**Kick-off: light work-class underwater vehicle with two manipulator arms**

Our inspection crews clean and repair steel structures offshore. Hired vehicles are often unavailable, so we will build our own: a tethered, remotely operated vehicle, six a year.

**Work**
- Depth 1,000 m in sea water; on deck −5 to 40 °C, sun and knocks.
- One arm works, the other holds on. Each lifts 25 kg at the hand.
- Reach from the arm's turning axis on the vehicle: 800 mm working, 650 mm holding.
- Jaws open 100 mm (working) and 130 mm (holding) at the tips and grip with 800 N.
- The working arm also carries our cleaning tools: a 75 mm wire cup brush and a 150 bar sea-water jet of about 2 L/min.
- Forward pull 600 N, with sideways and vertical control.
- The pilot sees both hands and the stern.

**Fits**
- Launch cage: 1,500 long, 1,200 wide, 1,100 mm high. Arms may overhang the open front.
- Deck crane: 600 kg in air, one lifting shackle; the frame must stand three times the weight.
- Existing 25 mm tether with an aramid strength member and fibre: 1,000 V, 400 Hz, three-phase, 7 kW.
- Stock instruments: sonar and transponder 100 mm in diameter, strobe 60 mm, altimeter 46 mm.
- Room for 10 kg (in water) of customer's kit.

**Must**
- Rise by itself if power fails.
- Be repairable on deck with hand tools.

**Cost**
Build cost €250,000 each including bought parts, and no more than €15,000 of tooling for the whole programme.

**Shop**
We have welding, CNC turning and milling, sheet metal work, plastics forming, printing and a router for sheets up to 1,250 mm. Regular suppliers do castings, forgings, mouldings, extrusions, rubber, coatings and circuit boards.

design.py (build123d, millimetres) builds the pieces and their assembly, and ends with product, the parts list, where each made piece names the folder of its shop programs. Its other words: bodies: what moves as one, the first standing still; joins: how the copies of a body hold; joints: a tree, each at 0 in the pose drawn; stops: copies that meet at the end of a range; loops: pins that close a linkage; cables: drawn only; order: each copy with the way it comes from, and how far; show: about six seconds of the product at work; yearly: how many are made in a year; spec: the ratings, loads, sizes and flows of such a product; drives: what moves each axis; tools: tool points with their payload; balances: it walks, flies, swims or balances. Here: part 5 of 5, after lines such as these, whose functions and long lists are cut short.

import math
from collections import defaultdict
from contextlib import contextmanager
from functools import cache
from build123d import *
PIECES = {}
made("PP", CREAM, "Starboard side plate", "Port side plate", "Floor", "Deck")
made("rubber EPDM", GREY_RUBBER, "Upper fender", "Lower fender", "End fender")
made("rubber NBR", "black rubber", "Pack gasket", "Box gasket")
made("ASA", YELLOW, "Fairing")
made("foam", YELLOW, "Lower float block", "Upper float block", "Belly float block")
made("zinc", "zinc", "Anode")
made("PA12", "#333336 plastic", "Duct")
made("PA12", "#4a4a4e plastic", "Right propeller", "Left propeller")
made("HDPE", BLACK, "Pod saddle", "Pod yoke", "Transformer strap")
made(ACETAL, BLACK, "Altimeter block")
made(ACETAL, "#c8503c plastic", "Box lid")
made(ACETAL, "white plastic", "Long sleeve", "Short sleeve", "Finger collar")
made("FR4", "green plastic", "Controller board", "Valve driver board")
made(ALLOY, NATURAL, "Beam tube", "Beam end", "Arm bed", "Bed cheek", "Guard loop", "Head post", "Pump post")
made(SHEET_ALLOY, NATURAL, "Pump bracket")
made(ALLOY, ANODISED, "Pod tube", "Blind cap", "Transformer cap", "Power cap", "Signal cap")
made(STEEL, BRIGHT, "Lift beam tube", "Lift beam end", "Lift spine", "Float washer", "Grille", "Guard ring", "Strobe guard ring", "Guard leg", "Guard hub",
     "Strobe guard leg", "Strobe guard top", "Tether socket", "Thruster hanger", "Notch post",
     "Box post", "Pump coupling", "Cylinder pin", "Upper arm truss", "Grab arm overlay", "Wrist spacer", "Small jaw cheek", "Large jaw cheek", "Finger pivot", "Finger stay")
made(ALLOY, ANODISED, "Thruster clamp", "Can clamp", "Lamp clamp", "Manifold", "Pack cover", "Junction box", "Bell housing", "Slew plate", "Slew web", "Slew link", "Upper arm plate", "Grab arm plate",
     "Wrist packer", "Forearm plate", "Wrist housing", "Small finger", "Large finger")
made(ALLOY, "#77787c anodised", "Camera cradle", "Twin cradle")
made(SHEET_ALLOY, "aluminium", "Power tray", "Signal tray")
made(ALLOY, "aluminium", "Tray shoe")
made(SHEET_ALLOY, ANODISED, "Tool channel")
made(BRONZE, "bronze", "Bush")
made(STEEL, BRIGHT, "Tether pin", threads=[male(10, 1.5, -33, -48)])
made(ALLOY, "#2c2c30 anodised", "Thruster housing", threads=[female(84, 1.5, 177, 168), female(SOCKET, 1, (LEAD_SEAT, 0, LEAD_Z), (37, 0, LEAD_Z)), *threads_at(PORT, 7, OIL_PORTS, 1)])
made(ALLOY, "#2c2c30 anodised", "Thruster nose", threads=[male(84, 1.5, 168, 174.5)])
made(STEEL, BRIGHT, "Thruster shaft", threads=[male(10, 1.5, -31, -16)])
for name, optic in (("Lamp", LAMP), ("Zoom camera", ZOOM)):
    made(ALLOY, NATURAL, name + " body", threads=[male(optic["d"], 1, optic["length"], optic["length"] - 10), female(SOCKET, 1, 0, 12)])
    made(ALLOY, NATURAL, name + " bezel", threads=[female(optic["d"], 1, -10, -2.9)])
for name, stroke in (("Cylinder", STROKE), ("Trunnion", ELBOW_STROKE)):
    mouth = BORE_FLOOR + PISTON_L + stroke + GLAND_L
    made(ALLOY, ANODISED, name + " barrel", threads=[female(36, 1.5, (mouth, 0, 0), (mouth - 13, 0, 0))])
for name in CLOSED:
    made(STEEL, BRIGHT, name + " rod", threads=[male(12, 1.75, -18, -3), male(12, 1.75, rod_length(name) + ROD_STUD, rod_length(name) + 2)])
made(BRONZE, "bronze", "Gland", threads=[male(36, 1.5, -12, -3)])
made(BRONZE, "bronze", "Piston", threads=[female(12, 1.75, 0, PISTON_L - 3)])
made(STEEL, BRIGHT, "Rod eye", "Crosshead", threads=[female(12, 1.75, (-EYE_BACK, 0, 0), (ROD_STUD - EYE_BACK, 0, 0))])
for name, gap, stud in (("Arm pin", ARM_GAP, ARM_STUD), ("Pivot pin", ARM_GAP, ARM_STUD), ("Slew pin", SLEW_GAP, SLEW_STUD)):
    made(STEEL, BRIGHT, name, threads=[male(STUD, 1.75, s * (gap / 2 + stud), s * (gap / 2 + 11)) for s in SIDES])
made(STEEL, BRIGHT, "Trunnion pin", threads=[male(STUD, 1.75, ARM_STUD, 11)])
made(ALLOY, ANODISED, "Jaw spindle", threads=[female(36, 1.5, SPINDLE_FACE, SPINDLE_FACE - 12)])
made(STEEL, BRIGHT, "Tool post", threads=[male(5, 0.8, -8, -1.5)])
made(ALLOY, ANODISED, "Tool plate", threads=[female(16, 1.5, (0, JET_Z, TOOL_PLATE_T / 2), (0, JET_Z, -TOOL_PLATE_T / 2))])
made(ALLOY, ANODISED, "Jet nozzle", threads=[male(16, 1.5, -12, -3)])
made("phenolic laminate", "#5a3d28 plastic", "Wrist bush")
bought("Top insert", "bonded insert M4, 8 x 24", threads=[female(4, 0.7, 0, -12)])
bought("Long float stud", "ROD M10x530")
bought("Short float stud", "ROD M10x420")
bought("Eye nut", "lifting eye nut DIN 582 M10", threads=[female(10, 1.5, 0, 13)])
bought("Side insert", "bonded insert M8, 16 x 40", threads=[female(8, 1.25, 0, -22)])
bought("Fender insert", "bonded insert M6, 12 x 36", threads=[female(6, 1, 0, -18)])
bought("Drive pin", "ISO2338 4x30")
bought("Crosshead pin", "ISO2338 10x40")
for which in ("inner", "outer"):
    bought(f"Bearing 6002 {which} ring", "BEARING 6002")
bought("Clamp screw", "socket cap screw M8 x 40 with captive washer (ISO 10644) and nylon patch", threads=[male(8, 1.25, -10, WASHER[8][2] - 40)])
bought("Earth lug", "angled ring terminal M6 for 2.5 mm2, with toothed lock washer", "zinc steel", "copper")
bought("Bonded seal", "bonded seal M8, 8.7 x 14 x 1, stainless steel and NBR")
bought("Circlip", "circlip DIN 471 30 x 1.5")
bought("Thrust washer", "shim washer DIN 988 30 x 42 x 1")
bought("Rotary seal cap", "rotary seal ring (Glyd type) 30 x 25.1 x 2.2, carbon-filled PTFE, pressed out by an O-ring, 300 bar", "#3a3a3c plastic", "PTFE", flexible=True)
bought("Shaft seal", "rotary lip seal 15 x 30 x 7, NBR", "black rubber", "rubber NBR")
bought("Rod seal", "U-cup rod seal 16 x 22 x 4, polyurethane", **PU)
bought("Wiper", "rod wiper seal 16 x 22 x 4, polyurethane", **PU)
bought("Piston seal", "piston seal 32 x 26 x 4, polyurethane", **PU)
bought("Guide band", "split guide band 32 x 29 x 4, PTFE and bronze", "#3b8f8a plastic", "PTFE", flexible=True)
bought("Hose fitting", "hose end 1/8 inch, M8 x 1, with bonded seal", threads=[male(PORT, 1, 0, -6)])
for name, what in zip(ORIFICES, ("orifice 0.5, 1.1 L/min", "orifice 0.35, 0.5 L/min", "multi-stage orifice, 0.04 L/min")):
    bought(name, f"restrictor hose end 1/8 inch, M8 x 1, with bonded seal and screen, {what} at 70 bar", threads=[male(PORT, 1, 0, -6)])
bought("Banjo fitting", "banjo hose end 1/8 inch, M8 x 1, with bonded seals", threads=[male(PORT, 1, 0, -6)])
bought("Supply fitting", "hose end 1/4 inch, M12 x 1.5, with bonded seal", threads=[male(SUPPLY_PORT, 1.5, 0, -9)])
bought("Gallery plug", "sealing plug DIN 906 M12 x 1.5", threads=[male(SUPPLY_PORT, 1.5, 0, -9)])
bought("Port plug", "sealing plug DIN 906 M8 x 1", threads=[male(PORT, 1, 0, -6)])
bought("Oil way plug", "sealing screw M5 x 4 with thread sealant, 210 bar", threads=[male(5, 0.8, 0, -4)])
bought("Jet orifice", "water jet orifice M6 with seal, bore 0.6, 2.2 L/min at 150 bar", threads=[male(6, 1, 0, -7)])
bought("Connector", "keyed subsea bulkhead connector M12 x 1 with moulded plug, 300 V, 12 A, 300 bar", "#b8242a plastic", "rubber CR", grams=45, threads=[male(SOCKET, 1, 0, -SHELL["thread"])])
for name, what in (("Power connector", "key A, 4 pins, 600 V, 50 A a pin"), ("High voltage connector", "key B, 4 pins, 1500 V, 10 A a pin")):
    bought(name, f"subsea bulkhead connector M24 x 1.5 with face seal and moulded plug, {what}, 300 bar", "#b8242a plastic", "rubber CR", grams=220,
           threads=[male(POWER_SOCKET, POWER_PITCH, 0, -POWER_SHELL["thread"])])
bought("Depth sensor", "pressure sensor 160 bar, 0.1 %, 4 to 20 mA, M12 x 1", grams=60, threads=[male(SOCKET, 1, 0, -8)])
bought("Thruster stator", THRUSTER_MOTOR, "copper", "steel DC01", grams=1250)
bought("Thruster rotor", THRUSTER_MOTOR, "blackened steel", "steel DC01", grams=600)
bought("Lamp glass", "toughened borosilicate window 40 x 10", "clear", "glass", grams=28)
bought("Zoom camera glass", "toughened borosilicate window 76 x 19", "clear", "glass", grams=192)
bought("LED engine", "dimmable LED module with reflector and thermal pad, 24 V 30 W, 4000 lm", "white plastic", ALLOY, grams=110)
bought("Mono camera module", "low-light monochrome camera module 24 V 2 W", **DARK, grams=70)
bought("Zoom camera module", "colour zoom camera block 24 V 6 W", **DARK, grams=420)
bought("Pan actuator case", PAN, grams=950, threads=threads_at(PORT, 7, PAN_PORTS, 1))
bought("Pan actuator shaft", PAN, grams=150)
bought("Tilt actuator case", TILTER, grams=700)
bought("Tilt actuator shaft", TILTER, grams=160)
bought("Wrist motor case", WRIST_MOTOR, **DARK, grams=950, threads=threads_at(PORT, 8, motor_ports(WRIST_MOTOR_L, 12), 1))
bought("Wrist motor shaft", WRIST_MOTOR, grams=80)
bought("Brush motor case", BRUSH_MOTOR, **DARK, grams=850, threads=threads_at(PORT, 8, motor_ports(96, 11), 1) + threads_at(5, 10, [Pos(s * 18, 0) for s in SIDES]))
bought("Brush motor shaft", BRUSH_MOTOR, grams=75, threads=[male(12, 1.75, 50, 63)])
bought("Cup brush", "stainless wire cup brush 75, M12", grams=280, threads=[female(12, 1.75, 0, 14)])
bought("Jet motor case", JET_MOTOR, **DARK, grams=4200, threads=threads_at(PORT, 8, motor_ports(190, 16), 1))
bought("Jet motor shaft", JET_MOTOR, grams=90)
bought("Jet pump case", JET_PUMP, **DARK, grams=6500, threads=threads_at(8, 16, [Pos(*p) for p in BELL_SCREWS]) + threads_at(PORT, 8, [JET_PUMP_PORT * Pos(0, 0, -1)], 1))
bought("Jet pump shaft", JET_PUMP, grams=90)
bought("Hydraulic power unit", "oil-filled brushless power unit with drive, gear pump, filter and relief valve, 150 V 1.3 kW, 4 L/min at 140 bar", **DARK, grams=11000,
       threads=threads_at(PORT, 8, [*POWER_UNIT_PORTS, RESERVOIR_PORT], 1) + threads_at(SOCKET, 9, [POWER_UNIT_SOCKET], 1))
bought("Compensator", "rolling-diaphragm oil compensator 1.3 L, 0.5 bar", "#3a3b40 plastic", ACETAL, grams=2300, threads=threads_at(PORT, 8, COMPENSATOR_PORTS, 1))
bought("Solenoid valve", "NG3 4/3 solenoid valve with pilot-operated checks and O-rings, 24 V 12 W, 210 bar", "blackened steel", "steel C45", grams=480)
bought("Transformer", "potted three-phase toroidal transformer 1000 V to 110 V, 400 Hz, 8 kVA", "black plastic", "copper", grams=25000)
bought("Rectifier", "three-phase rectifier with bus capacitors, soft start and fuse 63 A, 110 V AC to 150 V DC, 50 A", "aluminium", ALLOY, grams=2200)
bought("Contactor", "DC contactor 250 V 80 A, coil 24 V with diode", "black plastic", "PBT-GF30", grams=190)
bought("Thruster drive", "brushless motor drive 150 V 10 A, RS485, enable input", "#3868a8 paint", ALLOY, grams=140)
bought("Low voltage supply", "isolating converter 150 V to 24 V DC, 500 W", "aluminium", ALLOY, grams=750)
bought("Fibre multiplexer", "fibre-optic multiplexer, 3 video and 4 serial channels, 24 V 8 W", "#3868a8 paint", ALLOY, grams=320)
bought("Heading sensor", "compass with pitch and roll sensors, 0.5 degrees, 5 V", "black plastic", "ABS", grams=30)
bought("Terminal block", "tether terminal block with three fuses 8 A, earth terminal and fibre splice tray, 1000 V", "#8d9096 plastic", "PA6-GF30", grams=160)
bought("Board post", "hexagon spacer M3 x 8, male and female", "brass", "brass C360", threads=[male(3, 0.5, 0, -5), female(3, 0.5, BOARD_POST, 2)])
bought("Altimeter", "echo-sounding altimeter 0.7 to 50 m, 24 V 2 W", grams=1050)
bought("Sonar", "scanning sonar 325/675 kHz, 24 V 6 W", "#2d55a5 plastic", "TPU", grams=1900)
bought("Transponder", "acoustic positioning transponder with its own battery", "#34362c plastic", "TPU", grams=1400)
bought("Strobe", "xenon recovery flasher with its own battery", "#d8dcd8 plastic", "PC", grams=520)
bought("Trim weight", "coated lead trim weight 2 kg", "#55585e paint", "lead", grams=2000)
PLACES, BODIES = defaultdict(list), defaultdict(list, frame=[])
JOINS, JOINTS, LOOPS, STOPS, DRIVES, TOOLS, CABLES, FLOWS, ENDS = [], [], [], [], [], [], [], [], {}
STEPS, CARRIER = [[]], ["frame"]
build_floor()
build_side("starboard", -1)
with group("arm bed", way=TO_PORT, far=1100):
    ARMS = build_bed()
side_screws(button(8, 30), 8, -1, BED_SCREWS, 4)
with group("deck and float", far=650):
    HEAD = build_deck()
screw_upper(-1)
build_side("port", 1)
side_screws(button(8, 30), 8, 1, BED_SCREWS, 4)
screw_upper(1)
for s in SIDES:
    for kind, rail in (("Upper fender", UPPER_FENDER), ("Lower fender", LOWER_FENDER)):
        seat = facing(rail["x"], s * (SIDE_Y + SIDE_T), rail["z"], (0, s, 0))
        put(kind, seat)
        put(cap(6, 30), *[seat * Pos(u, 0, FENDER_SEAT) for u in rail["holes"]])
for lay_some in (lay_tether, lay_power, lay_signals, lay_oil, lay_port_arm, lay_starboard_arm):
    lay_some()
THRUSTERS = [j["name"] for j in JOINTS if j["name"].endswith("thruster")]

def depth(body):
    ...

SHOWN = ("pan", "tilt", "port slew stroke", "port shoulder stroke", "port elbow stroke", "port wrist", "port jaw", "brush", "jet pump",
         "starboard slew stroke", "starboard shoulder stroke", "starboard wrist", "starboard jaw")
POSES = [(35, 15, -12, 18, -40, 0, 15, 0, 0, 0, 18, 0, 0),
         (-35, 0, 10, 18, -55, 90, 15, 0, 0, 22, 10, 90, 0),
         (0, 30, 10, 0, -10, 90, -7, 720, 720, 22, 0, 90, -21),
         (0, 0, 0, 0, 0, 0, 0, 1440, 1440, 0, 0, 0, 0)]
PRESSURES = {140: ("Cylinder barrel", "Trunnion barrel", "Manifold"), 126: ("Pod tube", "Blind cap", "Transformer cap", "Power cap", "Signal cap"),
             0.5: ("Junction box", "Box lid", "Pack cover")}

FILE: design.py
product = {
    "name": "ECA work-class ROV, underwater vehicle with two hydraulic manipulator arms",
    "yearly": 6,

    "pieces": PIECES,
    "bodies": dict(BODIES),
    "joins": JOINS,
    "joints": sorted(JOINTS, key=lambda j: depth(j["moves"])),
    "loops": LOOPS,
    "stops": STOPS,
    "drives": DRIVES,
    "tools": TOOLS,
    "balances": True,  # it swims
    # Supply: the tether brings 1000 V, 400 Hz, three phases, 5 A, an earth core and a fibre to the junction box (three fuses, 8 A). The stop button and the
    # insulation monitor are in the deck cabin and open its contactor; with no telemetry the controller drops the contactor on board.
    # Earth: the junction box has its earth screw; a core of each supply lead goes on to one in the cap that it enters, and the cap screws carry it on to the tube.
    # 1000 V, 5 A: tether to junction box, and on to the transformer (lead 12 mm), through the high voltage connectors.
    # 110 V AC, 42 A: transformer to the rectifier (fuse 63 A), through the two power connectors (lead 18 mm, 4 x 10 mm2). No M12 connector carries over 150 V or 10 A.
    # 150 V DC, 50 A: rectifier, by the link lead, to the low voltage supply; and through the contactor to six thruster drives
    #     (6 A each, 10 A at peak; phases and Hall sensors in one lead a thruster, 9 mm) and to the hydraulic power unit (9 A, lead 10 mm).
    # 24 V DC, 20 A: low voltage supply to the controller board. Its switched outputs feed seven LED lamps (1.25 A each, lead 7 mm) and the contactor's coil;
    #     its fused outputs feed three cameras, multiplexer, sonar, altimeter and two valve driver boards (lead 8 mm, with RS485).
    # Valve driver board: fourteen outputs of 0.5 A for seven valves.
    # 5 V on the controller board: heading sensor, and the potentiometers of pan and tilt (lead 5 mm); the depth sensor has a 4 to 20 mA input.
    # RS485 runs from the multiplexer to the controller, and from there to drives, power unit and valve packs. Video goes straight to the multiplexer.
    # Oil, 140 bar, 4 L/min: power unit to both valve packs and back (hoses 10 mm), and two hoses of 7 mm from a valve to each cylinder, motor and actuator;
    #     all but those of brush and jet pump begin with a restrictor, which meters the oil both in and out.
    # Oil, 0.5 bar above the sea: compensator 1 to the junction box, 2 to the power unit and both pack covers, 3 to the thrusters.
    "cables": CABLES,
    "order": STEPS[0],
    "show": [{"move": {**{name: 720 * turns for name in THRUSTERS}, **dict(zip(SHOWN, pose))}, "seconds": 1.5} for turns, pose in enumerate(POSES, 1)],
    "spec": {"grams": 525000, "depth_m": 1000, "volts": 1000, "watts": 7000, "ip": 68, "use": "wet, outdoor", "celsius": [-5, 40], "bar": 140, "flows": FLOWS,
             "loads": [{"in": kind + "-1", "bar": bar} for bar, kinds in PRESSURES.items() for kind in kinds]},
}
